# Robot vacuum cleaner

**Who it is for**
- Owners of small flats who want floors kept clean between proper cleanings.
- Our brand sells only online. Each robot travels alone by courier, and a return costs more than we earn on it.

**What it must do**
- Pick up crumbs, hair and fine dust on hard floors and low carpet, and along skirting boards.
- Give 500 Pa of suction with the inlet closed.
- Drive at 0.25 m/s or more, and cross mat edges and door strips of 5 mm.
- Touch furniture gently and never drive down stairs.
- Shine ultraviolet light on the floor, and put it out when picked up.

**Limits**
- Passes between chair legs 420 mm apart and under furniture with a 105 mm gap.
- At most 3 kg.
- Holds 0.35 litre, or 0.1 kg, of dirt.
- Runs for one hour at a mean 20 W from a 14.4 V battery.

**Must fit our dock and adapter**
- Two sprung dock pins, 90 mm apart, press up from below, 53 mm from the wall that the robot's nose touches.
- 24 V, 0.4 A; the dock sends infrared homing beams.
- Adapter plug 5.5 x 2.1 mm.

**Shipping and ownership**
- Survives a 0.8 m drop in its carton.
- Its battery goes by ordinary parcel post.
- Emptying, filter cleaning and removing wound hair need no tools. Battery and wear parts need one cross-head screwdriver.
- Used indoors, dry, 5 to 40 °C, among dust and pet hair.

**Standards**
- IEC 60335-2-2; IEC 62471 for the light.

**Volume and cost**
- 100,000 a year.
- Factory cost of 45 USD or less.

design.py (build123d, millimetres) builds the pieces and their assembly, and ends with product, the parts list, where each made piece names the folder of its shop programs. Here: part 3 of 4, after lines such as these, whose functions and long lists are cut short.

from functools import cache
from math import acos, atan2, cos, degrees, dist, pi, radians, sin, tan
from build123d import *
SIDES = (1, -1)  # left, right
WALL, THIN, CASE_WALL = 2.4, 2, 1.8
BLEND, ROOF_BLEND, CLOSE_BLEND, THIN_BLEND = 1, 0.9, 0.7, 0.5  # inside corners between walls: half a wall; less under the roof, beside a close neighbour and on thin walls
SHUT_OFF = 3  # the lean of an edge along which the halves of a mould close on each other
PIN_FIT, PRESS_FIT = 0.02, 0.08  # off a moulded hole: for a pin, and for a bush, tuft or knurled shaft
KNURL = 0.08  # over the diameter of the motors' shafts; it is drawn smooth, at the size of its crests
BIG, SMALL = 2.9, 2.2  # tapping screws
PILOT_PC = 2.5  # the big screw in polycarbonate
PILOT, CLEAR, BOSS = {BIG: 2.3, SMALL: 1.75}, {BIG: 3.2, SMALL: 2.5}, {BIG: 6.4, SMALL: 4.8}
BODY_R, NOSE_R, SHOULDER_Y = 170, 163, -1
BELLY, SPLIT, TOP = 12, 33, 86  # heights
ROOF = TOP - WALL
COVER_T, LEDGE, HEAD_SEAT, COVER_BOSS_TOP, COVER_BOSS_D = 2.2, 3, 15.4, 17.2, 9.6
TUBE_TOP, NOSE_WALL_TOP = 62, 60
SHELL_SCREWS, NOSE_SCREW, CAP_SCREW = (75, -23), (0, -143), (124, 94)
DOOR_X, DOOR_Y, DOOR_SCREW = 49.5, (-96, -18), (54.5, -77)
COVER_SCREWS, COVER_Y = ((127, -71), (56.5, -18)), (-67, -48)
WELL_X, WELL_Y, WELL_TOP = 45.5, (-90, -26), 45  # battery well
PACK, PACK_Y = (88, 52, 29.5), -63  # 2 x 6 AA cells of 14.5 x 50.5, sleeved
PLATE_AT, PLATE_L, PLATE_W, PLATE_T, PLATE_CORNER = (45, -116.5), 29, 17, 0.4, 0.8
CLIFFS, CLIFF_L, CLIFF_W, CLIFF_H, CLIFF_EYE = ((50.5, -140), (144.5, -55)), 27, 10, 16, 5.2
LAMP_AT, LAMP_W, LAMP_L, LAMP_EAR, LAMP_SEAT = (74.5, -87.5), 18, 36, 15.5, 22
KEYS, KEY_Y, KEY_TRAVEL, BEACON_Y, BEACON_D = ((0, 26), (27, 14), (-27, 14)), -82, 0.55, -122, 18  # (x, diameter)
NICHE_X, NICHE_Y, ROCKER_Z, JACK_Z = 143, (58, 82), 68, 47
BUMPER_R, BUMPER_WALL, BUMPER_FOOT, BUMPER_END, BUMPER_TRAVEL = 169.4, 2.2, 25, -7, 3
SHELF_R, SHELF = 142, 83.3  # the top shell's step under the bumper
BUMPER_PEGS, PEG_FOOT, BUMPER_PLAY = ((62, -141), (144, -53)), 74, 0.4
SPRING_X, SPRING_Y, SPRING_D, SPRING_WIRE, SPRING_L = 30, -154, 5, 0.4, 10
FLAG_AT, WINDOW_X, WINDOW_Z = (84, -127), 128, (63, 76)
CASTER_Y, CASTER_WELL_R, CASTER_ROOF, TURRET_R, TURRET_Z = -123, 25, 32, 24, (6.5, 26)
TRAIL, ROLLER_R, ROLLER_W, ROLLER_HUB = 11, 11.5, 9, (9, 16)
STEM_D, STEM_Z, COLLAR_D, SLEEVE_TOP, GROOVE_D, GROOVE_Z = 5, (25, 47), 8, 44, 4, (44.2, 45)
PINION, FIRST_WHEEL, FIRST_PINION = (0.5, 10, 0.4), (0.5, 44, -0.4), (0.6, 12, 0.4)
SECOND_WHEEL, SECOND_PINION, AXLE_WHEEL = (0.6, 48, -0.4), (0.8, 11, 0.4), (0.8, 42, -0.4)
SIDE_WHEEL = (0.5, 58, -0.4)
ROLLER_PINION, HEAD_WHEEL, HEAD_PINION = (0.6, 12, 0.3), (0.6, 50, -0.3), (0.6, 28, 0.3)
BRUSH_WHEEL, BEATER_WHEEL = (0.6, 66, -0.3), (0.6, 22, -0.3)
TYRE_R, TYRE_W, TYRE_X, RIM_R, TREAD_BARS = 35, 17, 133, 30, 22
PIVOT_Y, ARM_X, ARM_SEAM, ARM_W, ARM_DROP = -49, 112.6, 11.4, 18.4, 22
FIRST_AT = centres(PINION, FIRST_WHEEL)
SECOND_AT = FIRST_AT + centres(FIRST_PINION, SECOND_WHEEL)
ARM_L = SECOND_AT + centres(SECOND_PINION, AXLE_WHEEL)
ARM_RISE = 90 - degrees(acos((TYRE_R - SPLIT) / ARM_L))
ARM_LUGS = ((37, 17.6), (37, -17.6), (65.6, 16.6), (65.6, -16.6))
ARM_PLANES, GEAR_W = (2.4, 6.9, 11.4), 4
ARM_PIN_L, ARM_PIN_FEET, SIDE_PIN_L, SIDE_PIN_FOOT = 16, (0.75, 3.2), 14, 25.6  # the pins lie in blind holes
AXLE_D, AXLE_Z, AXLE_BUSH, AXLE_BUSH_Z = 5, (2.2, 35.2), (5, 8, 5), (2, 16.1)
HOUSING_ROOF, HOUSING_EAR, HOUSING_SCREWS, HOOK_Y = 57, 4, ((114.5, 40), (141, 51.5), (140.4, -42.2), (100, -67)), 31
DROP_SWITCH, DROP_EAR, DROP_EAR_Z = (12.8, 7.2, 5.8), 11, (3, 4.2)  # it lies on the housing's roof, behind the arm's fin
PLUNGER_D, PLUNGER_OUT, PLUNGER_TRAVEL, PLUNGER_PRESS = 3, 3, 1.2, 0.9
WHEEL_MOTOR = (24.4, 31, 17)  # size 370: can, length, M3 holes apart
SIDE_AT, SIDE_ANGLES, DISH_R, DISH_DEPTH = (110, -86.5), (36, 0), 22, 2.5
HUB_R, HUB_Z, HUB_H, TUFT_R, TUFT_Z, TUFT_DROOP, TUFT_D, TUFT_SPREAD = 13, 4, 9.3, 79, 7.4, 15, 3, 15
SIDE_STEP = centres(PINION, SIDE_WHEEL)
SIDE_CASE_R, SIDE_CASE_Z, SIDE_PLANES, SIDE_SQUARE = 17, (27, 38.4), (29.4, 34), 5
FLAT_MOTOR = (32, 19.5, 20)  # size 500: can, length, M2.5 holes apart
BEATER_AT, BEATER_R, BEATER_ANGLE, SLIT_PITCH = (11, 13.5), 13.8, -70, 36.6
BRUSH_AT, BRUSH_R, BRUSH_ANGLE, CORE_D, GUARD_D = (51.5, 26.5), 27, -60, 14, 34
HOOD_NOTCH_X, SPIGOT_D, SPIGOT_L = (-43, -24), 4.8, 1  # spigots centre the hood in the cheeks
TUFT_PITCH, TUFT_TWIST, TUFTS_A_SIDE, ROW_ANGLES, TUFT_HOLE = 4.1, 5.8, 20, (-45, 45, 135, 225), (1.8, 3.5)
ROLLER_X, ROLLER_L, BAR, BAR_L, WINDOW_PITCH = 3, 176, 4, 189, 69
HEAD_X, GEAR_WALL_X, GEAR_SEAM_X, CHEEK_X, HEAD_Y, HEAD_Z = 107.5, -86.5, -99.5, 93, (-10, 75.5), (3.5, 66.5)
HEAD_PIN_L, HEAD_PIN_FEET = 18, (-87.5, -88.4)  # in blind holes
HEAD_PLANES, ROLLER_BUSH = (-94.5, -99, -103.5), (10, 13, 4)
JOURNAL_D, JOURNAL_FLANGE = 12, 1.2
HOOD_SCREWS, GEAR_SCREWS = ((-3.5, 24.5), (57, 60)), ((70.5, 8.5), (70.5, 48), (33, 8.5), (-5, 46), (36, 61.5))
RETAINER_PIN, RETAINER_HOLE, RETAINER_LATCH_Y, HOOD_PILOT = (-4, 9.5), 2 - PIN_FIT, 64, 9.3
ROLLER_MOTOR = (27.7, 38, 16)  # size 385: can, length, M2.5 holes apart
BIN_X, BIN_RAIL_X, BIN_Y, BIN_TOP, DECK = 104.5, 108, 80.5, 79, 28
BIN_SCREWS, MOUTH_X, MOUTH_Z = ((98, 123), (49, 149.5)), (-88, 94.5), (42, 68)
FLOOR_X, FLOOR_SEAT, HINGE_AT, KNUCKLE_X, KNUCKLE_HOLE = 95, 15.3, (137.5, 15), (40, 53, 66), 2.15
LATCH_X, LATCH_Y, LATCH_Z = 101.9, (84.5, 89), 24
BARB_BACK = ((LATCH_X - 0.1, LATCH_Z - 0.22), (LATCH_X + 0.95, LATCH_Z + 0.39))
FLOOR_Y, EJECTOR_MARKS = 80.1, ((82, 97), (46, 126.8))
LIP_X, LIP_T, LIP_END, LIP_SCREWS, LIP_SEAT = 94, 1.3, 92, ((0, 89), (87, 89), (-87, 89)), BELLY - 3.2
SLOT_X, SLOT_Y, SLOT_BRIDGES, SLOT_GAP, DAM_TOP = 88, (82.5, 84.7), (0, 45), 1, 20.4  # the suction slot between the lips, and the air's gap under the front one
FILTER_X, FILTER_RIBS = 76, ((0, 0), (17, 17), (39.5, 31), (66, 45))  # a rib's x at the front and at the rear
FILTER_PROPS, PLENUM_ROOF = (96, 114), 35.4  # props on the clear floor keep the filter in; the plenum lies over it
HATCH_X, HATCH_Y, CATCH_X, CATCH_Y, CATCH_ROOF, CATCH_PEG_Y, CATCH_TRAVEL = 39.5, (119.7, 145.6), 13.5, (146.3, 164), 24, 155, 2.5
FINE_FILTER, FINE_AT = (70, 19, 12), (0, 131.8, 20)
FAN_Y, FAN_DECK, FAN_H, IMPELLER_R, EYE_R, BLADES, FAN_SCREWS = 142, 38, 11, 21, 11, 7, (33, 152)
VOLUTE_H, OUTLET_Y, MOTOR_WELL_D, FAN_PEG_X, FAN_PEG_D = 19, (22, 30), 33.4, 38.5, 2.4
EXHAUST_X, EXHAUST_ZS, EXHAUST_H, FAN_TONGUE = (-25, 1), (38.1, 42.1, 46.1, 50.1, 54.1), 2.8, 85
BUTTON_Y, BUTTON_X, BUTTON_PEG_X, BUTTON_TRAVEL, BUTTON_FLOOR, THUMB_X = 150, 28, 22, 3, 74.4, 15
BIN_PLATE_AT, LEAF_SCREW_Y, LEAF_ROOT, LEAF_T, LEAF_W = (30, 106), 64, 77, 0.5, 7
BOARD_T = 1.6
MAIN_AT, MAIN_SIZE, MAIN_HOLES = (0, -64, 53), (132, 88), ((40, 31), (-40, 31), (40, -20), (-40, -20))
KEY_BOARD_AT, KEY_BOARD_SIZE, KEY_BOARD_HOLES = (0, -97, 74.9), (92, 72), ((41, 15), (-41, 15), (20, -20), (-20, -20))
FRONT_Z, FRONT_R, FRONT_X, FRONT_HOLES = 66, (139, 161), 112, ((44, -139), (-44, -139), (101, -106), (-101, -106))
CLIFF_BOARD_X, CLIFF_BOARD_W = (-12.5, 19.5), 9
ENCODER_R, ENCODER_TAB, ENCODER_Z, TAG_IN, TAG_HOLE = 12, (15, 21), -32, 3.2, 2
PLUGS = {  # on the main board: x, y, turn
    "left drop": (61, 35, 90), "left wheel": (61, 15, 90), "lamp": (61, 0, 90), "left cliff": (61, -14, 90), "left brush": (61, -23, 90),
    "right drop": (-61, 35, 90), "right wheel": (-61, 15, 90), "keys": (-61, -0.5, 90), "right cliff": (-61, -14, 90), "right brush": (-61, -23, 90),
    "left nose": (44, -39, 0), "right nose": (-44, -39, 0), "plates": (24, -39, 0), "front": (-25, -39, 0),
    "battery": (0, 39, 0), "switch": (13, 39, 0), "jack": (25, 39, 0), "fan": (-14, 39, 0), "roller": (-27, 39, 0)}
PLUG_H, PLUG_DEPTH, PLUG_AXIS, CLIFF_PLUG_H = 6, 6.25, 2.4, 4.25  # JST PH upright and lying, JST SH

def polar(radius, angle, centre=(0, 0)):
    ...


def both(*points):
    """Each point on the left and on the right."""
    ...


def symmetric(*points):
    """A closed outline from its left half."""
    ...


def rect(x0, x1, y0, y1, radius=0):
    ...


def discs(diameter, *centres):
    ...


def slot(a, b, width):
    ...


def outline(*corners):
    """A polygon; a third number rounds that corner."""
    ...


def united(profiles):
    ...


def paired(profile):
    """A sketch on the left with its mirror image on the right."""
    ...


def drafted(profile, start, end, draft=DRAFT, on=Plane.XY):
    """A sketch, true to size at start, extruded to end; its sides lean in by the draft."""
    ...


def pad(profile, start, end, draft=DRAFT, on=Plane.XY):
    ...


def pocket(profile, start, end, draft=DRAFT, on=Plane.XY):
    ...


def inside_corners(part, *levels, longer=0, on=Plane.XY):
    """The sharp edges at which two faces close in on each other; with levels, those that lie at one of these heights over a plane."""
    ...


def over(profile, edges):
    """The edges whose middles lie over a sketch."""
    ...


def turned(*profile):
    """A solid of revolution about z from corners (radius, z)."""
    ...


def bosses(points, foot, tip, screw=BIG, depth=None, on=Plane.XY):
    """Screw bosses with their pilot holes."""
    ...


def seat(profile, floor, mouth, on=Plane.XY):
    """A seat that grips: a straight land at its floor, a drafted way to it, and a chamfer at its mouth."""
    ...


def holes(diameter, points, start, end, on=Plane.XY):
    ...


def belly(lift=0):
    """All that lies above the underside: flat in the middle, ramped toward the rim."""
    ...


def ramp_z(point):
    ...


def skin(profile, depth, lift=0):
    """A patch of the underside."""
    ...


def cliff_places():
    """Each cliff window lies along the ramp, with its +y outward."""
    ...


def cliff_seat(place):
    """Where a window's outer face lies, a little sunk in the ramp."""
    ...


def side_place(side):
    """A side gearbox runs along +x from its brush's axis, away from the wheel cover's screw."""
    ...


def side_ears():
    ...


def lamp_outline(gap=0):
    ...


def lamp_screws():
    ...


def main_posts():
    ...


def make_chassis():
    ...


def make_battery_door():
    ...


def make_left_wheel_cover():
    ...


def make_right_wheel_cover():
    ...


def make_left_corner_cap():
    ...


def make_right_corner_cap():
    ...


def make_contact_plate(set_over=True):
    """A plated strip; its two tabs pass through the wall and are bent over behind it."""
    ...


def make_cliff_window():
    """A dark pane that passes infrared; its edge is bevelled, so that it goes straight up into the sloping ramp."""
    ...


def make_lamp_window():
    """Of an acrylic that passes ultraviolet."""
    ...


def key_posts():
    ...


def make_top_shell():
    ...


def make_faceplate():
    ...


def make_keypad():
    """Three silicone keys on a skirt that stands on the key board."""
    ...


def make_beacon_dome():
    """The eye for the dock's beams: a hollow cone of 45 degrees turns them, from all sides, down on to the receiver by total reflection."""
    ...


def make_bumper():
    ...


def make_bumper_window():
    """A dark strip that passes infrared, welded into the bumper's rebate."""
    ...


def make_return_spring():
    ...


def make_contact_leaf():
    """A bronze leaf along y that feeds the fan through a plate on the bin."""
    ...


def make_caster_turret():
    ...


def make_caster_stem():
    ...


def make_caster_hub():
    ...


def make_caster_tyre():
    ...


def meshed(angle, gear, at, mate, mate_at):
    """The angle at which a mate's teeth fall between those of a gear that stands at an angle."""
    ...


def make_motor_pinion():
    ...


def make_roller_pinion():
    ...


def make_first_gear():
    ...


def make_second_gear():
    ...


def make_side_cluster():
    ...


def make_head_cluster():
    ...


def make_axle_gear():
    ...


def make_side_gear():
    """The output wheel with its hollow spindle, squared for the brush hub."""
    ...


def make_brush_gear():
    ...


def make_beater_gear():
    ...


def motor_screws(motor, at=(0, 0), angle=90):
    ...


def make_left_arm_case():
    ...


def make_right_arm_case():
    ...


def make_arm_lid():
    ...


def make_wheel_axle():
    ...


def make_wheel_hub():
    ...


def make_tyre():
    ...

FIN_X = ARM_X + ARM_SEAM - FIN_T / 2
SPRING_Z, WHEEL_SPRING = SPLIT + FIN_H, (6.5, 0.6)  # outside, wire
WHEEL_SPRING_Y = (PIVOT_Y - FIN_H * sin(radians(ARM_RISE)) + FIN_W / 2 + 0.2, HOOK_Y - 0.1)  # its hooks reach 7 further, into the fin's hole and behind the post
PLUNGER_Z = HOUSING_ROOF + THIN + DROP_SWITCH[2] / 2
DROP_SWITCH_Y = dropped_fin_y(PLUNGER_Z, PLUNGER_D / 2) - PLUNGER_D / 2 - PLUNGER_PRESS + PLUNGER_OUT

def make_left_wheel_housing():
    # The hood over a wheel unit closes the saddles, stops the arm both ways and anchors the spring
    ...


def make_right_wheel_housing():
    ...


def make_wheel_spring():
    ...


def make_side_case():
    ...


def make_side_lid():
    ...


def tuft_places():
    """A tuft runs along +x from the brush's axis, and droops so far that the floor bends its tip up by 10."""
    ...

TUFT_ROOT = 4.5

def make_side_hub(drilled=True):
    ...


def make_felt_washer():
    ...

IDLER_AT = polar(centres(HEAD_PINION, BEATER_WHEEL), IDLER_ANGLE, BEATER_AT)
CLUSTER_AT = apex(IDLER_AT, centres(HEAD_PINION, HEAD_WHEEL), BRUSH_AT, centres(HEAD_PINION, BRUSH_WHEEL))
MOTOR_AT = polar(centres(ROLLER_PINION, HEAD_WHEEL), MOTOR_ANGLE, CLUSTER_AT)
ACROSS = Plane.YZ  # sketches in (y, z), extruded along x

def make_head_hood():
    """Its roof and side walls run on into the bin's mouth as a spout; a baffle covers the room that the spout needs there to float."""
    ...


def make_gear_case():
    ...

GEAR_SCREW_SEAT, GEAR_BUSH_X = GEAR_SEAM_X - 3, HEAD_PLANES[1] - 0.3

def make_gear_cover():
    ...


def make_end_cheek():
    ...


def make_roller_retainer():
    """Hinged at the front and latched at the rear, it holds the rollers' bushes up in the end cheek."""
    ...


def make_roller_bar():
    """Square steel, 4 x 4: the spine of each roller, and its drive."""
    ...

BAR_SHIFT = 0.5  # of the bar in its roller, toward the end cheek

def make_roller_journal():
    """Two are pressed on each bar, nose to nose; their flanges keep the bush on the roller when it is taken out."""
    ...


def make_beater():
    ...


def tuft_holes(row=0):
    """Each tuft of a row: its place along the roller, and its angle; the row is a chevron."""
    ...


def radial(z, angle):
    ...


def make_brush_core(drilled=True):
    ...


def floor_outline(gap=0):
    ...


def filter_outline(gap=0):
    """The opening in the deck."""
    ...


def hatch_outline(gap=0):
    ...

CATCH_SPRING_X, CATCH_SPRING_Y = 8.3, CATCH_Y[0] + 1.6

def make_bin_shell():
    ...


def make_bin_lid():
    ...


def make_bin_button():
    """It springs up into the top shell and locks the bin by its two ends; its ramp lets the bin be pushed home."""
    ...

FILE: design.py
def suction_slot():
    bridges = united(rect(x - half, x + half, 0, 180) for x, half in ((SLOT_BRIDGES[0], 4), *both((SLOT_BRIDGES[1], 1.5))))
    return rect(-SLOT_X, SLOT_X, *SLOT_Y) - bridges


def barb_rooms():
    """Under each latch's barb, and down through the floor; their flanks lean with the latch's."""
    back = outline((LATCH_X - 0.22, BELLY), (LATCH_X + 1.6, BELLY), *BARB_BACK[::-1])
    return drafted(paired(back), -LATCH_Y[1], -LATCH_Y[0], 0, Plane.XZ) & drafted(rect(-BIN_X, BIN_X, *LATCH_Y), BELLY, DECK, SHUT_OFF)


def make_bin_floor():
    """The clear floor swings down to let the dust and the filter out. A latch at each front corner holds 8 N; their backs slope 30 degrees, so a pull on the lip opens them."""
    top, hinge_y = BELLY + THIN, HINGE_AT[0]
    latch = outline((LATCH_X - 1.45, BELLY), (LATCH_X - 0.22, BELLY), *BARB_BACK, (LATCH_X + 0.95, LATCH_Z + 0.7), (LATCH_X - 0.4, LATCH_Z + 3), (LATCH_X - 1.3, LATCH_Z + 3))
    with BuildPart() as floor:
        pad(rect(KNUCKLE_X[0] + 0.2, KNUCKLE_X[1] - 0.2, 130, hinge_y), BELLY + 0.3, top + 0.9)
        pad(discs(6.2, HINGE_AT), KNUCKLE_X[0], KNUCKLE_X[1], 0, ACROSS)
        pocket(discs(KNUCKLE_HOLE, HINGE_AT), KNUCKLE_X[0], KNUCKLE_X[1], 0, ACROSS)
        mirror(about=Plane.YZ)
        pad(floor_outline(), top, BELLY, 1)
        add(drafted(paired(latch), -LATCH_Y[1], -LATCH_Y[0], 0, Plane.XZ) & drafted(rect(-BIN_X, BIN_X, *LATCH_Y), BELLY, DECK, SHUT_OFF))
        add(barb_rooms(), mode=Mode.SUBTRACT)
        pad(paired(rect(KNUCKLE_X[0] + 0.3, KNUCKLE_X[0] + 1.5, 120, 133) + rect(KNUCKLE_X[1] - 1.5, KNUCKLE_X[1] - 0.3, 123, 133)), BELLY, BELLY - 0.8, 10)
        pad(paired(united(rect(FILTER_X - 4.6, FILTER_X - 3.2, y - 2.5, y + 2.5) for y in FILTER_PROPS)), top - 0.5, DECK - THIN - 0.1)
        dam = rect(-SLOT_X, SLOT_X, SLOT_Y[1] + 0.1, SLOT_Y[1] + 1.5) + united(slot((x, SLOT_Y[1]), (x, y), BOSS[BIG]) for x, y in LIP_SCREWS)
        pad(dam & rect(-BIN_X, BIN_X, SLOT_Y[1] + 0.1, LIP_END + 1), top - 0.5, DAM_TOP)
        holes(PILOT_PC + 0.06, LIP_SCREWS, BELLY, top + 5.2)
        pocket(suction_slot(), BELLY, top, 0)
        pocket(discs(6, *both(*EJECTOR_MARKS)), top, top - 0.2, 3)
    return floor.part


def make_bin_gasket():
    outside = outline(*symmetric((94.4, FLOOR_Y + 0.2), (94.4, 112.2), (74.5, 126.6), (52, 126.6), (40, 119)))
    inside = outline(*symmetric((91.2, SLOT_Y[0] - 0.1), (91.2, 92), (89, 95), (89, 111), (74, 121), (53, 121), (41, 114)))
    with BuildPart() as gasket:
        pad(outside - inside, 0, 2, 0)
    return gasket.part


def make_front_lip():
    """The front wall and the ends of the suction nozzle; the air sweeps the floor in the gap under it."""
    front = SLOT_Y[0] - LIP_T
    with BuildPart() as lip:
        pad(rect(-LIP_X, LIP_X, FLOOR_Y + 0.2, LIP_END - 0.5) - suction_slot(), BELLY, BELLY - 1, 0)
        pad(rect(-LIP_X + 0.2, LIP_X - 0.2, front, SLOT_Y[0]) + paired(rect(SLOT_X, SLOT_X + LIP_T, front, SLOT_Y[1])), BELLY - 1, SLOT_GAP, 1)
        holes(CLEAR[BIG], LIP_SCREWS, BELLY, BELLY - 1)
    return lip.part


def make_bin_lip():
    """A soft blade that wipes the floor behind the suction slot."""
    with BuildPart() as lip:
        pad(rect(-LIP_X, LIP_X, SLOT_Y[1], LIP_END - 0.5), BELLY - 1, BELLY - 2, 0)
        pad(rect(-LIP_X, LIP_X, SLOT_Y[1], SLOT_Y[1] + LIP_T), BELLY - 2, 0, 1)
        holes(CLEAR[BIG], LIP_SCREWS, BELLY - 1, BELLY - 2)
    return lip.part


def make_lip_strip():
    with BuildPart() as strip:
        pad(rect(-FLOOR_X, FLOOR_X, SLOT_Y[1] + LIP_T + 0.1, LIP_END, 0.8), BELLY - 2, BELLY - 4, 3)
        pocket(united(rect(x - 4, x + 4, SLOT_Y[1], LIP_END + 1) for x, _ in LIP_SCREWS), BELLY - 4, LIP_SEAT, 3)  # notches for the screws' heads
        holes(CLEAR[BIG], LIP_SCREWS, BELLY - 2, BELLY - 4)
    return strip.part


def make_filter_frame():
    under = DECK - THIN
    with BuildPart() as frame:
        with BuildSketch() as grid:
            add(outline(*symmetric((FILTER_X, 90), (FILTER_X, 121), (73, 123.5), (53.3, 123.5), (41.3, 116.2))))
            add(filter_outline(-2.2), mode=Mode.SUBTRACT)
            for front, rear in FILTER_RIBS:
                for side in SIDES:
                    add(slot((side * front, 92), (side * rear, 113.5 if rear < 40 else 116.2), 2))
        pad(grid.sketch, DECK, under, 3)
        pad(rect(FILTER_X - 3, FILTER_X + 9, 100, 110, 1.5), under + 1, under - 1, 3)  # pull tab
        pocket(rect(-FILTER_X + 2.6, -FILTER_X + 4, 102, 109), under, under + 1, 3)
        pad(filter_outline(0.03) & grid.sketch, DECK, DECK + THIN, 0)  # a snug collar in the deck; the cloth is welded on its top and on the ribs
    return frame.part


def make_filter_cloth():
    with BuildPart() as cloth:
        pad(filter_outline(-0.1), 0, 0.5, 0)
    return cloth.part


def make_filter_hatch():
    inside, ledge, front = BELLY + COVER_T, FLOOR_SEAT + THIN + 0.3, HATCH_Y[0]
    tongue = outline((front + 3.9, inside - 0.5), (front + 1.9, inside - 0.5), (front + 1.9, ledge), (front + 0.2, ledge), (front + 0.2, ledge + 1), (front + 3.7, ledge + 1.6))
    with BuildPart() as hatch:
        add(skin(hatch_outline(), COVER_T))
        pad(rect(-7, 7, HATCH_Y[1] - 6, HATCH_Y[1] - 3.5), inside - 0.5, inside + 1.5, 3)
        pocket(rect(-5.3, 5.3, HATCH_Y[1] - 2.4, HATCH_Y[1] + 1), BELLY, BELLY + 1.2, 3)  # the catch's nose lies here
        for side in SIDES:  # tongues, and rails that hold the fine filter up
            pad(tongue, side * 30.5, side * 35.5, 0, ACROSS)
        pad(paired(rect(FINE_FILTER[0] / 2 - 1.7, FINE_FILTER[0] / 2 - 0.1, FINE_AT[1] - 4, FINE_AT[1] + 7)), inside - 0.5, FINE_AT[2])
    return hatch.part


def make_hatch_catch():
    """A sprung slider whose nose holds the filter hatch shut."""
    top = CATCH_ROOF - 0.1
    with BuildPart() as catch:
        pad(rect(-CATCH_X, CATCH_X, *CATCH_Y, 1.5), top, BELLY)
        chamfer(catch.faces().sort_by(Axis.Z)[-1].edges(), 0.3)
        add(belly(), mode=Mode.INTERSECT)
        room = rect(-CATCH_X + 1.6, CATCH_X - 1.6, CATCH_SPRING_Y, CATCH_Y[1] - 1.6) - discs(BOSS[SMALL], (0, CATCH_PEG_Y)) - rect(CATCH_SPRING_X - 4.4, CATCH_SPRING_X - 2.9, 140, 170)
        add(drafted(room, top, BELLY) & belly(1.4).moved(Pos(0, -1.3)), mode=Mode.SUBTRACT)
        fillet(inside_corners(catch.part), THIN_BLEND)
        bosses([(0, CATCH_PEG_Y)], top - 1, CATCH_ROOF + THIN + 0.1, SMALL, 8)
        pad(rect(-5, 5, HATCH_Y[1] - 2, CATCH_Y[0] + 1), BELLY + 1.15, BELLY + 0.05, 20)
        for y in (151, 154.5, 158):  # grips
            pad(rect(-5.5, 5.5, y - 0.8, y + 0.8), ramp_z((0, y)) + 0.8, ramp_z((0, y)) - 0.7, 10)
    return catch.part


def volute(out=0):
    """The fan's scroll about its axis, opening to the rear."""
    radius, tongue = lambda angle: IMPELLER_R + 1.2 + out + 3.8 * (FAN_TONGUE - angle) / (FAN_TONGUE + 180), FAN_TONGUE - 4.5 * out
    with BuildSketch() as scroll:
        with BuildLine():
            first = ThreePointArc(*[polar(radius(a), a) for a in (tongue, 37.5, -35)])
            second = ThreePointArc(*[polar(radius(a), a) for a in (-35, -107.5, -180)])
            Polyline(second @ 1, ((second @ 1).X, 34), ((first @ 0).X, 34), first @ 0)
        make_face()
    return scroll.sketch


def fan_ears():
    """The screws, the pegs that centre the scroll on the base, and the bar that carries both."""
    screws, pegs = [both((x, FAN_SCREWS[1] - FAN_Y)) for x in (FAN_SCREWS[0], FAN_PEG_X)]
    return screws, pegs, slot(*pegs, 7.4)


def bin_inside():
    """The fan's outlet ends against the bin's rear wall."""
    return drafted(discs(2 * (BODY_R + 0.49 - THIN - 0.1), (0, -FAN_Y)), BIN_TOP, BELLY)


def make_fan_base():
    (screws, pegs, bar), (width, length, height), under = fan_ears(), FINE_FILTER, FAN_DECK - THIN
    box = lambda gap: rect(-width / 2 - gap, width / 2 + gap, FINE_AT[1] - FAN_Y - length / 2 - gap, FINE_AT[1] - FAN_Y + length / 2 + gap)
    with BuildPart() as base:
        pad(volute(1.6) + bar + box(1.9), FAN_DECK, under)
        add(bin_inside(), mode=Mode.INTERSECT)
        pad(box(1.8), under, FINE_AT[2] + 3)
        pad(discs(2 * EYE_R + 3.2), under, FINE_AT[2] + height - 0.8)
        pocket(box(0.15), FINE_AT[2], FINE_AT[2] + height)
        pocket(box(-0.9), FINE_AT[2] + height, under)
        pocket(discs(2 * EYE_R), FAN_DECK, FINE_AT[2] + height + 0.8)
        fillet(over(box(0) + discs(2 * EYE_R + 4), inside_corners(base.part, under, FINE_AT[2] + height + 0.8)), CLOSE_BLEND)
        holes(CLEAR[BIG], screws, FAN_DECK, under)
        pad(discs(FAN_PEG_D, *pegs), FAN_DECK, FAN_DECK + THIN)
    return base.part


def outlet_block():
    """The walls thicken toward their feet at the outlet, so that its edges lean."""
    top = FAN_DECK + VOLUTE_H + THIN
    left, right = sorted(corner.X for corner in volute(1.6).vertices().group_by(Axis.Y)[-1])
    return drafted(rect(left, right, OUTLET_Y[0], OUTLET_Y[1]), top, FAN_DECK, -SHUT_OFF)

def make_fan_scroll():
    """The volute rises round a well in which the motor stands."""
    (screws, pegs, bar), deck, top = fan_ears(), FAN_DECK + FAN_H, FAN_DECK + VOLUTE_H
    with BuildPart() as scroll:
        pad(volute(1.6), FAN_DECK, top + THIN)
        add(outlet_block())
        add(bin_inside(), mode=Mode.INTERSECT)
        pad(bar, FAN_DECK, FAN_DECK + THIN)
        pocket(volute(), FAN_DECK, top)
        pad(discs(MOTOR_WELL_D + 2 * CASE_WALL), top, deck)
        pocket(discs(MOTOR_WELL_D), top + THIN, deck + THIN)
        fillet(inside_corners(scroll.part, top, deck + THIN), CLOSE_BLEND)
        seat(discs(6.5), deck, deck + THIN)
        holes(2.7, motor_screws(FLAT_MOTOR), deck, deck + THIN)
        holes(CLEAR[BIG], screws, FAN_DECK, FAN_DECK + THIN)
        seat(discs(FAN_PEG_D + 0.1, *pegs), FAN_DECK + THIN, FAN_DECK)
    return scroll.part


FAN_REACH = 10.5  # of the motor's shaft
IMPELLER_Z, BLADE_H = FAN_DECK + 1.7, 5.2


def make_impeller():
    """Seven blades, swept back at about 22 degrees, under a back plate."""
    with BuildPart() as impeller:
        with BuildSketch() as blade:
            with BuildLine():
                ThreePointArc(polar(EYE_R + 0.6, 0), polar(15.4, 40), polar(IMPELLER_R - 0.7, 80))
                offset(amount=0.6)
            make_face()
        pad(Sketch([Rot(0, 0, 360 * k / BLADES) * blade.sketch.face() for k in range(BLADES)]), BLADE_H, 0, 1.2)
        pad(discs(2 * (IMPELLER_R + BLEND)), BLADE_H, BLADE_H + 1.3)
        pad(discs(7), BLADE_H, -0.6, 12)
        fillet(inside_corners(impeller.part, BLADE_H), THIN_BLEND)
        add(drafted(discs(2 * IMPELLER_R), BLADE_H, BLADE_H + 1.3) + drafted(discs(2 * IMPELLER_R), BLADE_H, -1), mode=Mode.INTERSECT)
        seat(discs(2), FAN_DECK + FAN_H + THIN - FAN_REACH - IMPELLER_Z, BLADE_H + 1.3)  # blind: the shaft's end sets its height
    return impeller.part


def make_impeller_shroud():
    """Its collar centres it between the blades for welding."""
    with BuildPart() as shroud:
        add(turned((EYE_R - 1.5, -3), (EYE_R - 0.5, -3), (EYE_R - 0.4, -1.1), (IMPELLER_R, -1.1), (IMPELLER_R, 0), (EYE_R - 0.08, 0), (EYE_R - 0.15, 0.7), (EYE_R - 1.4, 0.7, 0.8)))
    return shroud.part


# ---------------------------------------------------------------- bare boards


def board(shape, hole_d=0, points=()):
    with BuildPart() as bare:
        pad(shape, 0, BOARD_T, 0)
        if points:
            holes(hole_d, points, 0, BOARD_T)
    return bare.part


def centred(size):
    return rect(-size[0] / 2, size[0] / 2, -size[1] / 2, size[1] / 2, 3)


def make_main_board():
    return board(centred(MAIN_SIZE), CLEAR[BIG], MAIN_HOLES)


def make_key_board():
    return board(centred(KEY_BOARD_SIZE), CLEAR[BIG], KEY_BOARD_HOLES)


def make_front_board():
    band = (discs(2 * FRONT_R[1]) - discs(2 * FRONT_R[0])) & outline((0, 0), (-2 * FRONT_X, -2 * FRONT_X), (0, -400), (2 * FRONT_X, -2 * FRONT_X))
    return board(band - slot(NOSE_SCREW, (0, -120), 13), CLEAR[BIG], FRONT_HOLES)


def make_cliff_board():
    return board(rect(*CLIFF_BOARD_X, -CLIFF_BOARD_W / 2, CLIFF_BOARD_W / 2, 1.5), CLEAR[SMALL], [(0, 0)])


def make_encoder_board():
    shape = discs(2 * ENCODER_R) + rect(-ENCODER_TAB[0] / 2, ENCODER_TAB[0] / 2, 0, ENCODER_TAB[1], 1.5)
    return board(shape - discs(TAG_HOLE, *both((WHEEL_MOTOR[0] / 2 - TAG_IN, 0))), 7, [(0, 0)])


# ---------------------------------------------------------------- bought parts, to their catalogue sizes


def cross_head(diameter, height):
    add(turned((0, 0), (diameter / 2, 0), (diameter / 2, 0.55 * height), (0.33 * diameter, height), (0, height)))
    arm, half = 0.27 * diameter, 0.06 * diameter
    pocket(rect(-arm, arm, -half, half) + rect(-half, half, -arm, arm), height, 0.45 * height, 0)


@cache
def make_tapping_screw(d, length):
    with BuildPart() as screw:
        cross_head(round(1.9 * d, 1), 0.83 * d)
        add(turned((0, 0), (d / 2, 0), (d / 2, 0.8 * d - length), (0.1 * d, -length), (0, -length)))
    return screw.part


@cache
def make_flange_screw(d, length, flange):
    with BuildPart() as screw:
        cross_head(round(1.9 * d, 1), 0.83 * d + 0.8)
        pad(discs(flange), 0, 0.8, 0)
        add(turned((0, 0), (d / 2, 0), (d / 2, 0.8 * d - length), (0.1 * d, -length), (0, -length)))
    return screw.part


@cache
def make_machine_screw(d, length):
    """For the motors' faces; it has a locking patch."""
    with BuildPart() as screw:
        cross_head(*{2.5: (5, 2.1), 3: (5.6, 2.4)}[d])
        add(turned((0, 0), (d / 2, 0), (d / 2, 0.3 - length), (d / 2 - 0.3, -length), (0, -length)))
    return screw.part


def make_dowel(d, length):
    with BuildPart() as pin:
        Cylinder(d / 2, length, align=(Align.CENTER, Align.CENTER, Align.MIN))
        chamfer(pin.edges().filter_by(GeomType.CIRCLE), d / 10)
    return pin.part


def make_ring(bore, outside, length):
    """A bush or magnet."""
    with BuildPart() as ring:
        pad(discs(outside) - discs(bore), 0, length, 0)
        chamfer(ring.edges().filter_by(GeomType.CIRCLE), 0.25)
    return ring.part


def make_clip():
    with BuildPart() as clip:
        pad(discs(9) - discs(GROOVE_D) - rect(0, 5, -1.7, 1.7), 0, 0.7, 0)
    return clip.part


def make_motor_can(motor, shaft_d, boss_d, screw_d, angle=90, tags=1):
    """The shaft leaves along +z from the face at z = 0; the two terminals stand on the end cap. With plus on the one at -x, it turns anticlockwise as seen from the shaft's end."""
    diameter, length, _ = motor
    with BuildPart() as can:
        add(turned((0, 0), (diameter / 2, 0, 0.8), (diameter / 2, -length), (3.2, -length), (3.2, -length - 1.5), (0, -length - 1.5)))
        pad(discs(boss_d), 0, 1.6, 0)
        pad(paired(Pos(diameter / 2 - TAG_IN, 0) * rect(-0.2, 0.2, -0.95, 0.95)), -length, -length - tags, 0)
        pocket(discs(shaft_d + 0.06), 2, -length - 2, 0)
        pocket(discs(diameter - 7), -4.5, 4 - length, 0)
        pocket(discs(screw_d, *motor_screws(motor, angle=angle)), 0, -4, 0)
    return can.part


def make_motor_rotor(motor, shaft_d, reach, tail=1.2):
    diameter, length, _ = motor
    with BuildPart() as rotor:
        pad(discs(shaft_d), -length - tail, reach, 0)
        pad(discs(shaft_d + KNURL), 2.2, reach, 0)
        pad(discs(diameter - 7.6), -4.7, 4.2 - length, 0)
    return rotor.part


def make_battery():
    width, length, height = PACK
    with BuildPart() as pack:
        with BuildSketch() as cells:
            with GridLocations((width - 15) / 5, height - 15, 6, 2):
                Circle(7.5)
            Rectangle(width - 15, height - 3)
            Rectangle(width - 3, height - 15)
        pad(cells.sketch, -length / 2, length / 2, 0, Plane.XZ)
    return pack.part


def make_lamp():
    """A cold-cathode tube with its inverter, in a reflector with two ears."""
    foot = BELLY + WALL + 1.6
    with BuildPart() as lamp:
        pad(rect(-LAMP_W / 2 - 2, LAMP_W / 2 + 2, -LAMP_L / 2 + 1.5, LAMP_L / 2 - 1.5, 1), foot, foot + 10, 0)
        pad(slot((-LAMP_EAR, 0), (LAMP_EAR, 0), 6), LAMP_SEAT, LAMP_SEAT + 1.2, 0)
        pocket(lamp_outline(-2.5) + rect(-8, 8, -14, 14), foot, foot + 6, 0)
        pad(discs(4, (0, foot + 3)), -LAMP_L / 2 + 2, LAMP_L / 2 - 2, 0, Plane.XZ)
        holes(CLEAR[SMALL], both((LAMP_EAR, 0)), LAMP_SEAT, LAMP_SEAT + 1.2)
    return lamp.part


def make_drop_switch():
    """It lies on its side, with the plunger toward -y."""
    width, length, height = DROP_SWITCH
    with BuildPart() as switch:
        pad(rect(-width / 2, width / 2, 0, length), 0, height, 0)
        pad(slot((0, length), (0, DROP_EAR), 5.4), *DROP_EAR_Z, 0)
        pocket(discs(PLUNGER_D + 0.1, (0, height / 2)), 0, -4.5, 0, Plane.XZ)
        holes(CLEAR[SMALL], [(0, DROP_EAR)], *DROP_EAR_Z)
    return switch.part


def make_drop_plunger():
    """The arm's fin presses it in, and opens the switch, in the last 1.5 of the wheel's 20 of drop."""
    r = PLUNGER_D / 2
    with BuildPart() as plunger:
        pad(discs(PLUNGER_D), -3, PLUNGER_OUT - r, 0)
        with Locations((0, 0, PLUNGER_OUT - r)):
            Sphere(r)
    return plunger.part


def make_light_barrier():
    with BuildPart() as barrier:
        pad(rect(-6.5, 6.5, -3.2, 3.2), 0, 10.8, 0)
        pocket(rect(-2.5, 2.5, -4, 4), 10.8, 3, 0)
    return barrier.part


def make_rocker_switch():
    with BuildPart() as switch:
        pad(rect(-10.5, 10.5, -7.5, 7.5), 0, 2, 0)
        pad(rect(-9.5, 9.5, -6.35, 6.35), 0, -11, 0)
        pad(rect(-3.9, 3.9, -2.4, 2.4), -11, -17.1, 0)
        pad(outline((-8.3, 2), (8.3, 2), (8.3, 5.1), (-8.3, 3.1)), -5, 5, 0, Plane.XZ)
    return switch.part


def make_jack():
    with BuildPart() as jack:
        add(turned((1.05, 1), (1.05, -7), (2.85, -7), (2.85, 2), (5, 2), (5, 0), (4, 0), (4, -8), (3.25, -8), (3.25, -13), (0, -13), (0, 1)))
    return jack.part


def make_jack_nut():
    with BuildPart() as nut:
        with BuildSketch():
            RegularPolygon(6.5, 6, major_radius=False)
            Circle(4, mode=Mode.SUBTRACT)
        extrude(amount=4)
    return nut.part


def make_fine_filter():
    width, length, height = FINE_FILTER
    with BuildPart() as cassette:
        pad(rect(-width / 2, width / 2, -length / 2, length / 2), 0, height, 0)
        half = width // 2 - 2
        pleats = [(k - half, 0.5 + (height - 1.5) * (k % 2)) for k in range(2 * half + 1)]
        pocket(outline((-half, -1), *pleats, (half, -1)), 1.5 - length / 2, length / 2 - 1.5, 0, Plane.XZ)
    return cassette.part


def make_side_tuft():
    neck, strands, half, droop = HUB_R + 1, 5, 0.7, radians(TUFT_DROOP)
    bend = (HUB_Z + TUFT_Z - neck * sin(droop) - half) / (1 - cos(droop))
    sweep_band = (discs(2 * (bend + half), (neck, bend)) - discs(2 * (bend - half), (neck, bend))) & rect(neck, TUFT_R + 1, -5, 20)
    edge = lambda share, x: (x, share * (1.3 + (TUFT_SPREAD / 2 - 1.3) * (x - neck) / (TUFT_R - neck)))
    comb = [edge(-1, neck - 1)]
    for k in range(strands):
        a, b = 2 * k / strands - 1, 2 * (k + 1) / strands - 1
        comb += [edge(a + 0.04 * (k > 0), TUFT_R), edge(b - 0.04 * (k < strands - 1), TUFT_R), edge(b, 52 + 8 * (k % 2) if k < strands - 1 else neck - 1)]
    with BuildPart() as tuft:
        pad(discs(TUFT_D + PRESS_FIT), TUFT_ROOT + 0.3, neck + 1, 0, ACROSS)
        pad(discs(TUFT_D), neck + 1, 24, 6, ACROSS)
        add(drafted(outline(*comb), -5, 20, 0) & drafted(sweep_band, -TUFT_SPREAD, TUFT_SPREAD, 0, Plane.XZ))
    return tuft.part


def make_bristle_row():
    diameter, depth = TUFT_HOLE
    root, flare = CORE_D / 2 - depth + 0.2, BRUSH_R - 0.15
    tuft = turned((0, root), ((diameter + PRESS_FIT) / 2, root), ((diameter + PRESS_FIT) / 2, CORE_D / 2 + 0.2), (2.65, flare), (0, flare))
    with BuildPart() as row:
        add([radial(z, angle).location * tuft for z, angle in tuft_holes()])
    return row.part


# ---------------------------------------------------------------- assembly

if __name__ == "__main__":
    FLIP = Rot(180, 0, 0)

    def down(points, z):
        return [Pos(*at, z) for at in points]

    def up(points, z):
        return [Pos(*at, z) * FLIP for at in points]

    def across(at, x, angle=0):
        return ACROSS.location * Location((*at, x), angle)

    def inward(at, x, angle=0):
        return across(at, x, angle) * FLIP

    def copies(piece, places):
        return [place * piece for place in places]

    arms = [Plane((side * ARM_X, PIVOT_Y, SPLIT), x_dir=(0, *polar(1, ARM_RISE)), z_dir=(side, 0, 0)).location for side in SIDES]

    def on_arms(points, z, turn=Location()):
        return [arm * Pos(*at, z) * turn for arm in arms for at in points]

    pivot, first, second, axle = (0, 0), (FIRST_AT, 0), (SECOND_AT, 0), (ARM_L, 0)
    second_angle = meshed(0, AXLE_WHEEL, axle, SECOND_PINION, second)
    first_angle = meshed(second_angle, SECOND_WHEEL, second, FIRST_PINION, first)
    pinion_angle = meshed(first_angle, FIRST_WHEEL, first, PINION, pivot)
    encoders = [arm * Location((0, 0, ENCODER_Z), 90 - 90 * side) * Rot(0, 180, 0) for arm, side in zip(arms, SIDES)]

    side_boxes, spindles = [side_place(side) for side in SIDES], both(SIDE_AT)
    side_clusters, side_motors = [[tuple((box * Pos(k * SIDE_STEP, 0)).position)[:2] for box in side_boxes] for k in (1, 2)]
    side_cluster_angles = [meshed(angle, SIDE_WHEEL, a, PINION, b) for angle, a, b in zip(SIDE_ANGLES, spindles, side_clusters)]
    side_pinion_angles = [meshed(angle, SIDE_WHEEL, a, PINION, b) for angle, a, b in zip(side_cluster_angles, side_clusters, side_motors)]
    side_hubs = [Location((*at, HUB_Z), angle) for at, angle in zip(spindles, SIDE_ANGLES)]
    side_lid_top = SIDE_CASE_Z[1] + THIN
    side_motor_places = [box * Pos(2 * SIDE_STEP, 0, side_lid_top) * FLIP for box in side_boxes]

    cluster_angle = meshed(BRUSH_ANGLE, BRUSH_WHEEL, BRUSH_AT, HEAD_PINION, CLUSTER_AT)
    idler_angle = meshed(cluster_angle, HEAD_PINION, CLUSTER_AT, HEAD_WHEEL, IDLER_AT)
    roller_pinion_angle = meshed(cluster_angle, HEAD_WHEEL, CLUSTER_AT, ROLLER_PINION, MOTOR_AT)
    beater_angle = meshed(idler_angle, HEAD_PINION, IDLER_AT, BEATER_WHEEL, BEATER_AT)
    beater_angle += round((BEATER_ANGLE - beater_angle) * BEATER_WHEEL[1] / 360) * 360 / BEATER_WHEEL[1]
    rollers, journal_out = ((BEATER_AT, beater_angle), (BRUSH_AT, BRUSH_ANGLE)), JOURNAL_FLANGE + 0.2

    cliff_boards = [place * Location((0, 0, CLIFF_H), turn) for place, turn in zip(cliff_places(), (0, 180, 0, 180))]
    roller_at, fan_top, niche_y = (CASTER_Y + TRAIL, ROLLER_R), FAN_DECK + FAN_H + THIN, sum(NICHE_Y) / 2
    fan_motor_place = Pos(0, FAN_Y, fan_top) * FLIP
    along_y, bumper_spring_z, catch_spring_z = Rot(-90, 0, 0), SHELF - SPRING_D / 2 - 0.17, CATCH_ROOF - SPRING_D / 2 - 0.3
    flat_can = make_motor_can(FLAT_MOTOR, 2, 6.4, 2.5)

    assembly = Compound(children=[
        Location() * make_chassis(),  # Chassis-1
        Location() * make_battery_door(),  # Battery door-1
        Location() * make_left_wheel_cover(),  # Left wheel cover-1
        Location() * make_right_wheel_cover(),  # Right wheel cover-1
        *copies(make_tapping_screw(BIG, 9.5), up(both(*COVER_SCREWS, DOOR_SCREW), HEAD_SEAT)),  # Cover screw
        Location() * make_left_corner_cap(),  # Left corner cap-1
        Location() * make_right_corner_cap(),  # Right corner cap-1
        *copies(make_contact_plate(), [*down(both(PLATE_AT), BELLY - PLATE_T), *[place * Rot(0, 0, 90) for place in up(both(BIN_PLATE_AT), BIN_TOP + PLATE_T)]]),  # Contact plate
        *copies(make_cliff_window(), map(cliff_seat, cliff_places())),  # Cliff window
        *copies(make_cliff_board(), cliff_boards),  # Cliff board
        *copies(make_tapping_screw(SMALL, 6.5), [place * Pos(0, 0, BOARD_T) for place in cliff_boards]),  # Cliff screw
        Pos(*LAMP_AT, BELLY) * make_lamp_window(),  # Lamp window-1
        Pos(*LAMP_AT) * make_lamp(),  # Ultraviolet lamp-1
        *copies(make_tapping_screw(SMALL, 6.5), down(lamp_screws(), LAMP_SEAT + 1.2)),  # Lamp screw
        Pos(0, PACK_Y, WELL_TOP - PACK[2] / 2 - 0.05) * make_battery(),  # Battery-1
        Pos(MAIN_AT) * make_main_board(),  # Main board-1
        *copies(make_tapping_screw(BIG, 8), [*down(main_posts(), MAIN_AT[2] + BOARD_T), *up(key_posts(), KEY_BOARD_AT[2]), *up(FRONT_HOLES, FRONT_Z)]),  # Board screw

        Location() * make_top_shell(),  # Top shell-1
        *copies(make_tapping_screw(BIG, 13), up([*both(SHELL_SCREWS, CAP_SCREW), NOSE_SCREW], TUBE_TOP - THIN)),  # Shell screw
        Pos(0, 0, TOP) * make_faceplate(),  # Faceplate-1
        Location() * make_keypad(),  # Keypad-1
        Pos(0, BEACON_Y, ROOF) * make_beacon_dome(),  # Beacon dome-1
        Pos(KEY_BOARD_AT) * make_key_board(),  # Key board-1
        Pos(0, 0, FRONT_Z) * make_front_board(),  # Front board-1
        *copies(make_light_barrier(), down(both((FLAG_AT[0], FLAG_AT[1] + BUMPER_TRAVEL / 2)), FRONT_Z + BOARD_T)),  # Light barrier
        across((niche_y, ROCKER_Z), NICHE_X, 90) * make_rocker_switch(),  # Main switch-1
        across((niche_y, JACK_Z), NICHE_X) * make_jack(),  # Charging jack-1
        inward((niche_y, JACK_Z), NICHE_X - 2.13) * make_jack_nut(),  # Jack nut-1
        *copies(make_contact_leaf(), down(both((BIN_PLATE_AT[0], LEAF_SCREW_Y)), LEAF_ROOT - LEAF_T)),  # Contact leaf
        *copies(make_tapping_screw(SMALL, 6.5), up(both((BIN_PLATE_AT[0], LEAF_SCREW_Y)), LEAF_ROOT - LEAF_T)),  # Leaf screw
        Location() * make_bumper(),  # Bumper-1
        Location() * make_bumper_window(),  # Bumper window-1
        *copies(make_flange_screw(BIG, 9.5, 9), up(both(*BUMPER_PEGS), PEG_FOOT)),  # Bumper screw
        *copies(make_return_spring(), [*[place * along_y for place in down(both((SPRING_X, SPRING_Y)), bumper_spring_z)], Pos(0, BUTTON_Y, BUTTON_FLOOR), Pos(CATCH_SPRING_X, CATCH_SPRING_Y, catch_spring_z) * along_y]),  # Return spring

        Pos(0, CASTER_Y) * make_caster_turret(),  # Caster turret-1
        Pos(0, CASTER_Y) * make_caster_stem(),  # Caster stem-1
        Pos(0, CASTER_Y, GROOVE_Z[0] + 0.05) * make_clip(),  # Stem clip-1
        across(roller_at, 0) * make_caster_hub(),  # Caster hub-1
        across(roller_at, 0) * make_caster_tyre(),  # Caster tyre-1
        across(roller_at, -13) * make_dowel(3, 26),  # Caster axle-1

        arms[0] * make_left_arm_case(),  # Left arm case-1
        arms[1] * make_right_arm_case(),  # Right arm case-1
        *copies(make_arm_lid(), arms),  # Arm lid
        *copies(make_tapping_screw(SMALL, 13), on_arms(ARM_LUGS, ARM_W)),  # Arm screw
        *copies(make_motor_can(WHEEL_MOTOR, 2, 6.4, 3, tags=3.2), arms),  # Wheel motor
        *copies(make_motor_rotor(WHEEL_MOTOR, 2, 6.4, 7.4), arms),  # Wheel rotor
        *copies(make_machine_screw(3, 5), on_arms(motor_screws(WHEEL_MOTOR), CASE_WALL)),  # Wheel motor screw
        *copies(make_encoder_board(), encoders),  # Encoder board
        *copies(make_ring(2 - PIN_FIT, 14, 2.5), on_arms([pivot], ENCODER_Z - 6.3)),  # Encoder magnet
        *copies(make_motor_pinion(), [*on_arms([pivot], ARM_PLANES[0], Rot(0, 0, pinion_angle)), *[Location((*at, SIDE_PLANES[1]), angle) for at, angle in zip(side_motors, side_pinion_angles)]]),  # Motor pinion
        *copies(make_dowel(2, ARM_PIN_L), [arm * Pos(*at, foot) for arm in arms for at, foot in zip((first, second), ARM_PIN_FEET)]),  # Arm pin
        *copies(make_first_gear(), on_arms([first], ARM_PLANES[0], Rot(0, 0, first_angle))),  # First gear
        *copies(make_second_gear(), on_arms([second], ARM_PLANES[1], Rot(0, 0, second_angle))),  # Second gear
        *copies(make_axle_gear(), on_arms([axle], ARM_PLANES[2])),  # Axle gear
        *copies(make_wheel_axle(), on_arms([axle], AXLE_Z[0])),  # Wheel axle
        *copies(make_ring(AXLE_BUSH[0] + 0.04, *AXLE_BUSH[1:]), [place for z in AXLE_BUSH_Z for place in on_arms([axle], z)]),  # Axle bush
        *copies(make_wheel_hub(), on_arms([axle], TYRE_X - ARM_X)),  # Wheel hub
        *copies(make_tyre(), on_arms([axle], TYRE_X - ARM_X)),  # Tyre
        Location() * make_left_wheel_housing(),  # Left wheel housing-1
        Location() * make_right_wheel_housing(),  # Right wheel housing-1
        *copies(make_tapping_screw(BIG, 13), down(both(*HOUSING_SCREWS), SPLIT + HOUSING_EAR)),  # Housing screw
        *copies(make_wheel_spring(), [place * along_y for place in down(both((FIN_X, WHEEL_SPRING_Y[0])), SPRING_Z)]),  # Wheel spring
        *copies(make_drop_switch(), down(both((FIN_X, DROP_SWITCH_Y)), HOUSING_ROOF + THIN)),  # Drop switch
        *copies(make_drop_plunger(), [place * along_y * FLIP for place in down(both((FIN_X, DROP_SWITCH_Y)), PLUNGER_Z)]),  # Drop plunger
        *copies(make_tapping_screw(SMALL, 6.5), down(both((FIN_X, DROP_SWITCH_Y + DROP_EAR)), HOUSING_ROOF + THIN + DROP_EAR_Z[1])),  # Switch screw

        *copies(make_side_case(), side_boxes),  # Side case
        *copies(make_side_lid(), side_boxes),  # Side lid
        *copies(make_tapping_screw(BIG, 13), down(side_ears(), side_lid_top)),  # Side case screw
        *copies(flat_can, side_motor_places),  # Side motor
        *copies(make_motor_rotor(FLAT_MOTOR, 2, 6.4), side_motor_places),  # Side rotor
        *copies(make_machine_screw(2.5, 5), [*[motor * Pos(*at, THIN) for motor in (*side_motor_places, fan_motor_place) for at in motor_screws(FLAT_MOTOR)], *[inward(at, GEAR_WALL_X - THIN) for at in motor_screws(ROLLER_MOTOR, MOTOR_AT, 0)]]),  # Motor screw
        *copies(make_dowel(2, SIDE_PIN_L), down(side_clusters, SIDE_PIN_FOOT)),  # Side pin
        *copies(make_side_cluster(), [Location((*at, SIDE_PLANES[1] + GEAR_W), angle) * FLIP for at, angle in zip(side_clusters, side_cluster_angles)]),  # Side cluster
        *copies(make_side_gear(), [Location((*at, 0), angle) for at, angle in zip(spindles, SIDE_ANGLES)]),  # Side gear
        *copies(make_felt_washer(), down(spindles, BELLY + DISH_DEPTH - 1)),  # Felt washer
        *copies(make_side_hub(), side_hubs),  # Side hub
        *copies(make_side_tuft(), [hub * place for hub in side_hubs for place in tuft_places()]),  # Side tuft
        *copies(make_tapping_screw(BIG, 9.5), up(spindles, HUB_Z + 3)),  # Brush screw

        Location() * make_head_hood(),  # Head hood-1
        Location() * make_gear_case(),  # Gear case-1
        Location() * make_gear_cover(),  # Gear cover-1
        Location() * make_end_cheek(),  # End cheek-1
        Location() * make_roller_retainer(),  # Roller retainer-1
        across(RETAINER_PIN, CHEEK_X) * make_dowel(2, 14),  # Retainer pin-1
        *copies(make_tapping_screw(BIG, 9.5), [*[inward(at, GEAR_WALL_X - THIN - SPIGOT_L) for at in HOOD_SCREWS], *[across(at, CHEEK_X + THIN + SPIGOT_L) for at in HOOD_SCREWS]]),  # Hood screw
        *copies(make_tapping_screw(SMALL, 9.5), [inward(at, GEAR_SCREW_SEAT) for at in GEAR_SCREWS]),  # Gear cover screw
        inward(MOTOR_AT, GEAR_WALL_X) * make_motor_can(ROLLER_MOTOR, 2.3, 10, 2.5, 0),  # Roller motor-1
        inward(MOTOR_AT, GEAR_WALL_X) * make_motor_rotor(ROLLER_MOTOR, 2.3, 17),  # Roller rotor-1
        across(MOTOR_AT, HEAD_PLANES[2], roller_pinion_angle) * make_roller_pinion(),  # Roller pinion-1
        *copies(make_dowel(3, HEAD_PIN_L), [inward(at, foot) for at, foot in zip((IDLER_AT, CLUSTER_AT), HEAD_PIN_FEET)]),  # Head pin
        *copies(make_head_cluster(), [across(CLUSTER_AT, HEAD_PLANES[2], cluster_angle), across(IDLER_AT, HEAD_PLANES[1], idler_angle)]),  # Head cluster
        across(BEATER_AT, HEAD_PLANES[0], beater_angle) * make_beater_gear(),  # Beater gear-1
        across(BRUSH_AT, HEAD_PLANES[1], BRUSH_ANGLE) * make_brush_gear(),  # Brush gear-1
        inward(BRUSH_AT, GEAR_BUSH_X) * make_ring(AXLE_BUSH[0] + 0.04, *AXLE_BUSH[1:]),  # Gear bush-1
        *copies(make_ring(*ROLLER_BUSH), [across(at, x) for x in (GEAR_WALL_X + 0.5 - ROLLER_BUSH[2], CHEEK_X) for at, _ in rollers]),  # Roller bush
        *copies(make_roller_bar(), [across(at, ROLLER_X + BAR_SHIFT, angle) for at, angle in rollers]),  # Roller bar
        *copies(make_roller_journal(), [turn(at, x, angle) for turn, x in ((across, CHEEK_X - journal_out), (inward, CHEEK_X + ROLLER_BUSH[2] + journal_out)) for at, angle in rollers]),  # Roller journal
        across(BEATER_AT, ROLLER_X, beater_angle) * make_beater(),  # Beater-1
        across(BRUSH_AT, ROLLER_X, BRUSH_ANGLE) * make_brush_core(),  # Brush core-1
        *copies(make_bristle_row(), [across(BRUSH_AT, ROLLER_X, BRUSH_ANGLE + row) for row in ROW_ANGLES]),  # Bristle row

        Location() * make_bin_shell(),  # Bin shell-1
        Location() * make_bin_lid(),  # Bin lid-1
        *copies(make_tapping_screw(BIG, 13), up(both(*BIN_SCREWS), TUBE_TOP - THIN)),  # Bin screw
        Location() * make_bin_button(),  # Bin button-1
        Location() * make_bin_floor(),  # Bin floor-1
        *copies(make_dowel(2, 26), [across(HINGE_AT, KNUCKLE_X[0] + 0.5), inward(HINGE_AT, -KNUCKLE_X[0] - 0.5)]),  # Hinge pin
        Pos(0, 0, BELLY + THIN) * make_bin_gasket(),  # Bin gasket-1
        Location() * make_front_lip(),  # Front lip-1
        Location() * make_bin_lip(),  # Bin lip-1
        Location() * make_lip_strip(),  # Lip strip-1
        *copies(make_tapping_screw(BIG, 9.5), up(LIP_SCREWS, LIP_SEAT)),  # Lip screw
        Location() * make_filter_frame(),  # Filter frame-1
        Pos(0, 0, DECK + THIN) * make_filter_cloth(),  # Filter cloth-1
        Pos(FINE_AT) * make_fine_filter(),  # Fine filter-1
        Location() * make_filter_hatch(),  # Filter hatch-1
        Location() * make_hatch_catch(),  # Hatch catch-1
        *copies(make_flange_screw(SMALL, 6.5, 8), [*up(both((BUTTON_PEG_X, BUTTON_Y)), BUTTON_FLOOR - CASE_WALL), Pos(0, CATCH_PEG_Y, CATCH_ROOF + THIN + 0.1)]),  # Peg screw
        Pos(0, FAN_Y) * make_fan_base(),  # Fan base-1
        Pos(0, FAN_Y) * make_fan_scroll(),  # Fan scroll-1
        *copies(make_tapping_screw(BIG, 13), down(both(FAN_SCREWS), FAN_DECK + THIN)),  # Fan screw
        fan_motor_place * flat_can,  # Fan motor-1
        fan_motor_place * make_motor_rotor(FLAT_MOTOR, 2, FAN_REACH),  # Fan rotor-1
        Pos(0, FAN_Y, IMPELLER_Z) * make_impeller(),  # Impeller-1
        Pos(0, FAN_Y, IMPELLER_Z) * make_impeller_shroud(),  # Impeller shroud-1
    ])

    def made(material, finish, *names, **more):
        return {name: {"folder": name.lower().replace(" ", "_"), "material": material, "finish": finish, **more} for name in names}

    def bought(what, *names, **more):
        return {name: {"bought": what, **more} for name in names}

    def motor(name, what, sizes, grams, screw=(2.5, 0.45), angle=90):
        what += ", knurled shaft"
        tapped = [{"male": False, "d": screw[0], "pitch": screw[1], "from": [*at, 0], "to": [*at, -4]} for at in motor_screws(sizes, angle=angle)]
        return {f"{name} motor": {"bought": what, "finish": "zinc steel", "material": "steel", "grams": grams[0], "threads": tapped},
                f"{name} rotor": {"bought": what, "finish": "steel", "material": "steel", "grams": grams[1]}}

    def flanged(name, d, length, flange, pitch):
        thread = {"male": True, "d": d, "pitch": -pitch, "from": [0, 0, 0], "to": [0, 0, -length]}
        return bought(f"washer-head tapping screw {d} x {length}, flange {flange}", name, finish="zinc steel", material="steel", threads=[thread])

    def each(name, *numbers):
        return [f"{name}-{n}" for n in numbers]

    def put(names, way, travel, **more):
        return {"put": [names] if isinstance(names, str) else names, "from": list(way), "travel": travel, **more}

    def group(name, *steps):
        return {"group": name, "steps": [{"put": [steps[0]]}, *steps[1:]]}

    def hinge(name, on, at, axis, **more):
        return {"name": name, "type": "hinge", "on": on, "moves": name, "at": list(at), "axis": list(axis), **more}

    def slide(name, on, at, axis, travel, **more):
        return {"name": name, "type": "slide", "on": on, "moves": name, "at": list(at), "axis": list(axis), "range": travel, **more}

    def geared(follower, driver, mate, gear, between):
        return {"follows": follower, "drive": driver, "ratio": -gear[1] / mate[1], "between": between}

    def spot(place, *point):
        return [round(v, 2) for v in (place * Pos(*point)).position]

    def plug(name):
        return MAIN_AT[0] + PLUGS[name][0], MAIN_AT[1] + PLUGS[name][1], MAIN_AT[2] + BOARD_T + PLUG_H

    def lead(d, colour, start, end, *points, bodies=()):
        """A cable through points; it leaves the first along start and meets the last along end."""
        legs = [(Vector(b) - Vector(a)).normalized() for a, b in zip(points, points[1:])]
        ways = [start, *[(a + b).normalized() for a, b in zip(legs, legs[1:])], end]
        owners = [*["frame"] * (len(points) - len(bodies)), *bodies]
        return {"d": d, "finish": colour + " plastic", "through": [[body, [round(v, 2) for v in at], [round(v, 2) for v in way]] for body, at, way in zip(owners, points, ways)]}

    def twin(d, name, apart, end, terminals, *points, bodies=()):
        """Two wires side by side, from a plug of the main board to two terminals; the red one is on pin 1."""
        pitch = Vector(*polar(1, PLUGS[name][2]))
        hand = 1 if pitch.dot(Vector(apart)) >= 0 else -1
        return [lead(d, colour, Z, end, Vector(plug(name)) + pitch * way, *[Vector(p) + Vector(apart) * way * hand for p in points], terminal, bodies=bodies)
                for colour, way, terminal in zip(POLES, SIDES, terminals[::hand])]

    def contacts(place, at, turn, pitch=2):
        """The pins of a plug, from pin 1 on, for a given count."""
        return lambda count: [spot(place, *polar((k - (count - 1) / 2) * pitch, turn, at), at[2]) for k in range(count)]

    def loom(name, count, plus, minus, far, end, *points, bodies=(), d=0.8):
        """One wire a pin, from a plug of the main board to the same pin of a far plug, bundled on the way."""
        stations = [Vector(p) for p in (plug(name), *points, far(1)[0])]
        sections = [Plane(b, x_dir=(c - a).cross(Vector(Z)), z_dir=c - a).location for a, b, c in zip(stations, stations[1:], stations[2:])]
        return [lead(d, {plus: "red", minus: "black"}.get(k + 1, "white"), Z, end, start, *[spot(s, *polar(0.52 * d / sin(pi / count), 360 * k / count)) for s in sections], stop, bodies=bodies)
                for k, (start, stop) in enumerate(zip(contacts(Location(), plug(name), PLUGS[name][2])(count), far(count)))]

    def terminals(place, sizes):
        return [spot(place, side * (sizes[0] / 2 - TAG_IN), 0, -sizes[1] - 1) for side in SIDES]

    X, Y, Z, LESS_X, LESS_Y, LESS_Z = (1, 0, 0), (0, 1, 0), (0, 0, 1), (-1, 0, 0), (0, -1, 0), (0, 0, -1)
    GREY, BLACK, ORANGE, WHITE, SMOKE = "#767b80 plastic", "#1f2023 plastic", "#f59322 plastic", "#eeeeea plastic", "#5d565a plastic"
    POLES, MICROSWITCH = ("black", "red"), "plunger microswitch 30 V 0.1 A, normally closed, with mounting ear"
    hands = (("left", "Left", 1, 1), ("right", "Right", 2, -1))  # name, piece's name, copy number, side

    pieces = {
        **made("ABS", GREY, "Chassis", "Battery door", "Left wheel cover", "Right wheel cover", "Left corner cap", "Right corner cap", "Caster turret", "Left arm case", "Right arm case",
               "Arm lid", "Wheel hub", "Gear case", "Gear cover", "End cheek", "Roller retainer", "Lip strip"),
        **made("ABS", "#4a4d52 plastic", "Head hood"),
        **made("ABS", BLACK, "Bumper", "Left wheel housing", "Right wheel housing", "Side lid", "Bin lid", "Filter hatch", "Fan base", "Fan scroll", "Impeller", "Impeller shroud"),
        **made("ABS", "#2c2e31 plastic", "Bin shell", "Hatch catch", "Faceplate"),
        **made("ABS", "#d4d8db plastic", "Top shell", "Bin button"),
        **made("PC", SMOKE, "Cliff window"), **made("PC", "#201418 plastic", "Bumper window", "Beacon dome"), **made("PC", "clear", "Bin floor"),
        **made("acrylic", "clear", "Lamp window"),
        **made("acetal (POM)", WHITE, "Caster hub", "First gear", "Axle gear", "Side gear", "Brush gear", "Beater gear"),
        **made("PA6", "#e6dfc8 plastic", "Second gear", "Side cluster", "Head cluster"), **made("PA6", BLACK, "Side case"),
        **made("acetal (POM)", ORANGE, "Roller journal"), **made("PP", ORANGE, "Side hub", "Brush core"), **made("PP", "#f0764a plastic", "Filter frame"),
        **made("TPE", ORANGE, "Beater", "Bin lip"), **made("TPE", "black rubber", "Tyre", "Caster tyre", "Front lip"), **made("silicone", "#c9cdd1 plastic", "Keypad"),
        **made("foam", "black rubber", "Bin gasket"), **made("felt", "dark grey felt", "Felt washer"), **made("fabric", "#cfcfcb fabric", "Filter cloth"),
        **made("brass C360", "brass", "Motor pinion", "Roller pinion"),
        **made("brass C260", "nickel", "Contact plate", set=True), **made("phosphor bronze", "nickel", "Contact leaf", flexible=True),
        **made("cold-heading steel C10C", "nickel", "Caster stem", "Wheel axle"), **made("mild steel S235", "zinc steel", "Roller bar"),
        **made("spring steel", "steel", "Wheel spring", "Return spring"),
        **made("FR4", "green", "Main board", "Key board", "Front board", "Cliff board", "Encoder board"),
        **bought("TAPPING 2.9x8", "Board screw"), **bought("TAPPING 2.9x13", "Shell screw", "Bin screw", "Fan screw", finish="blackened steel"),
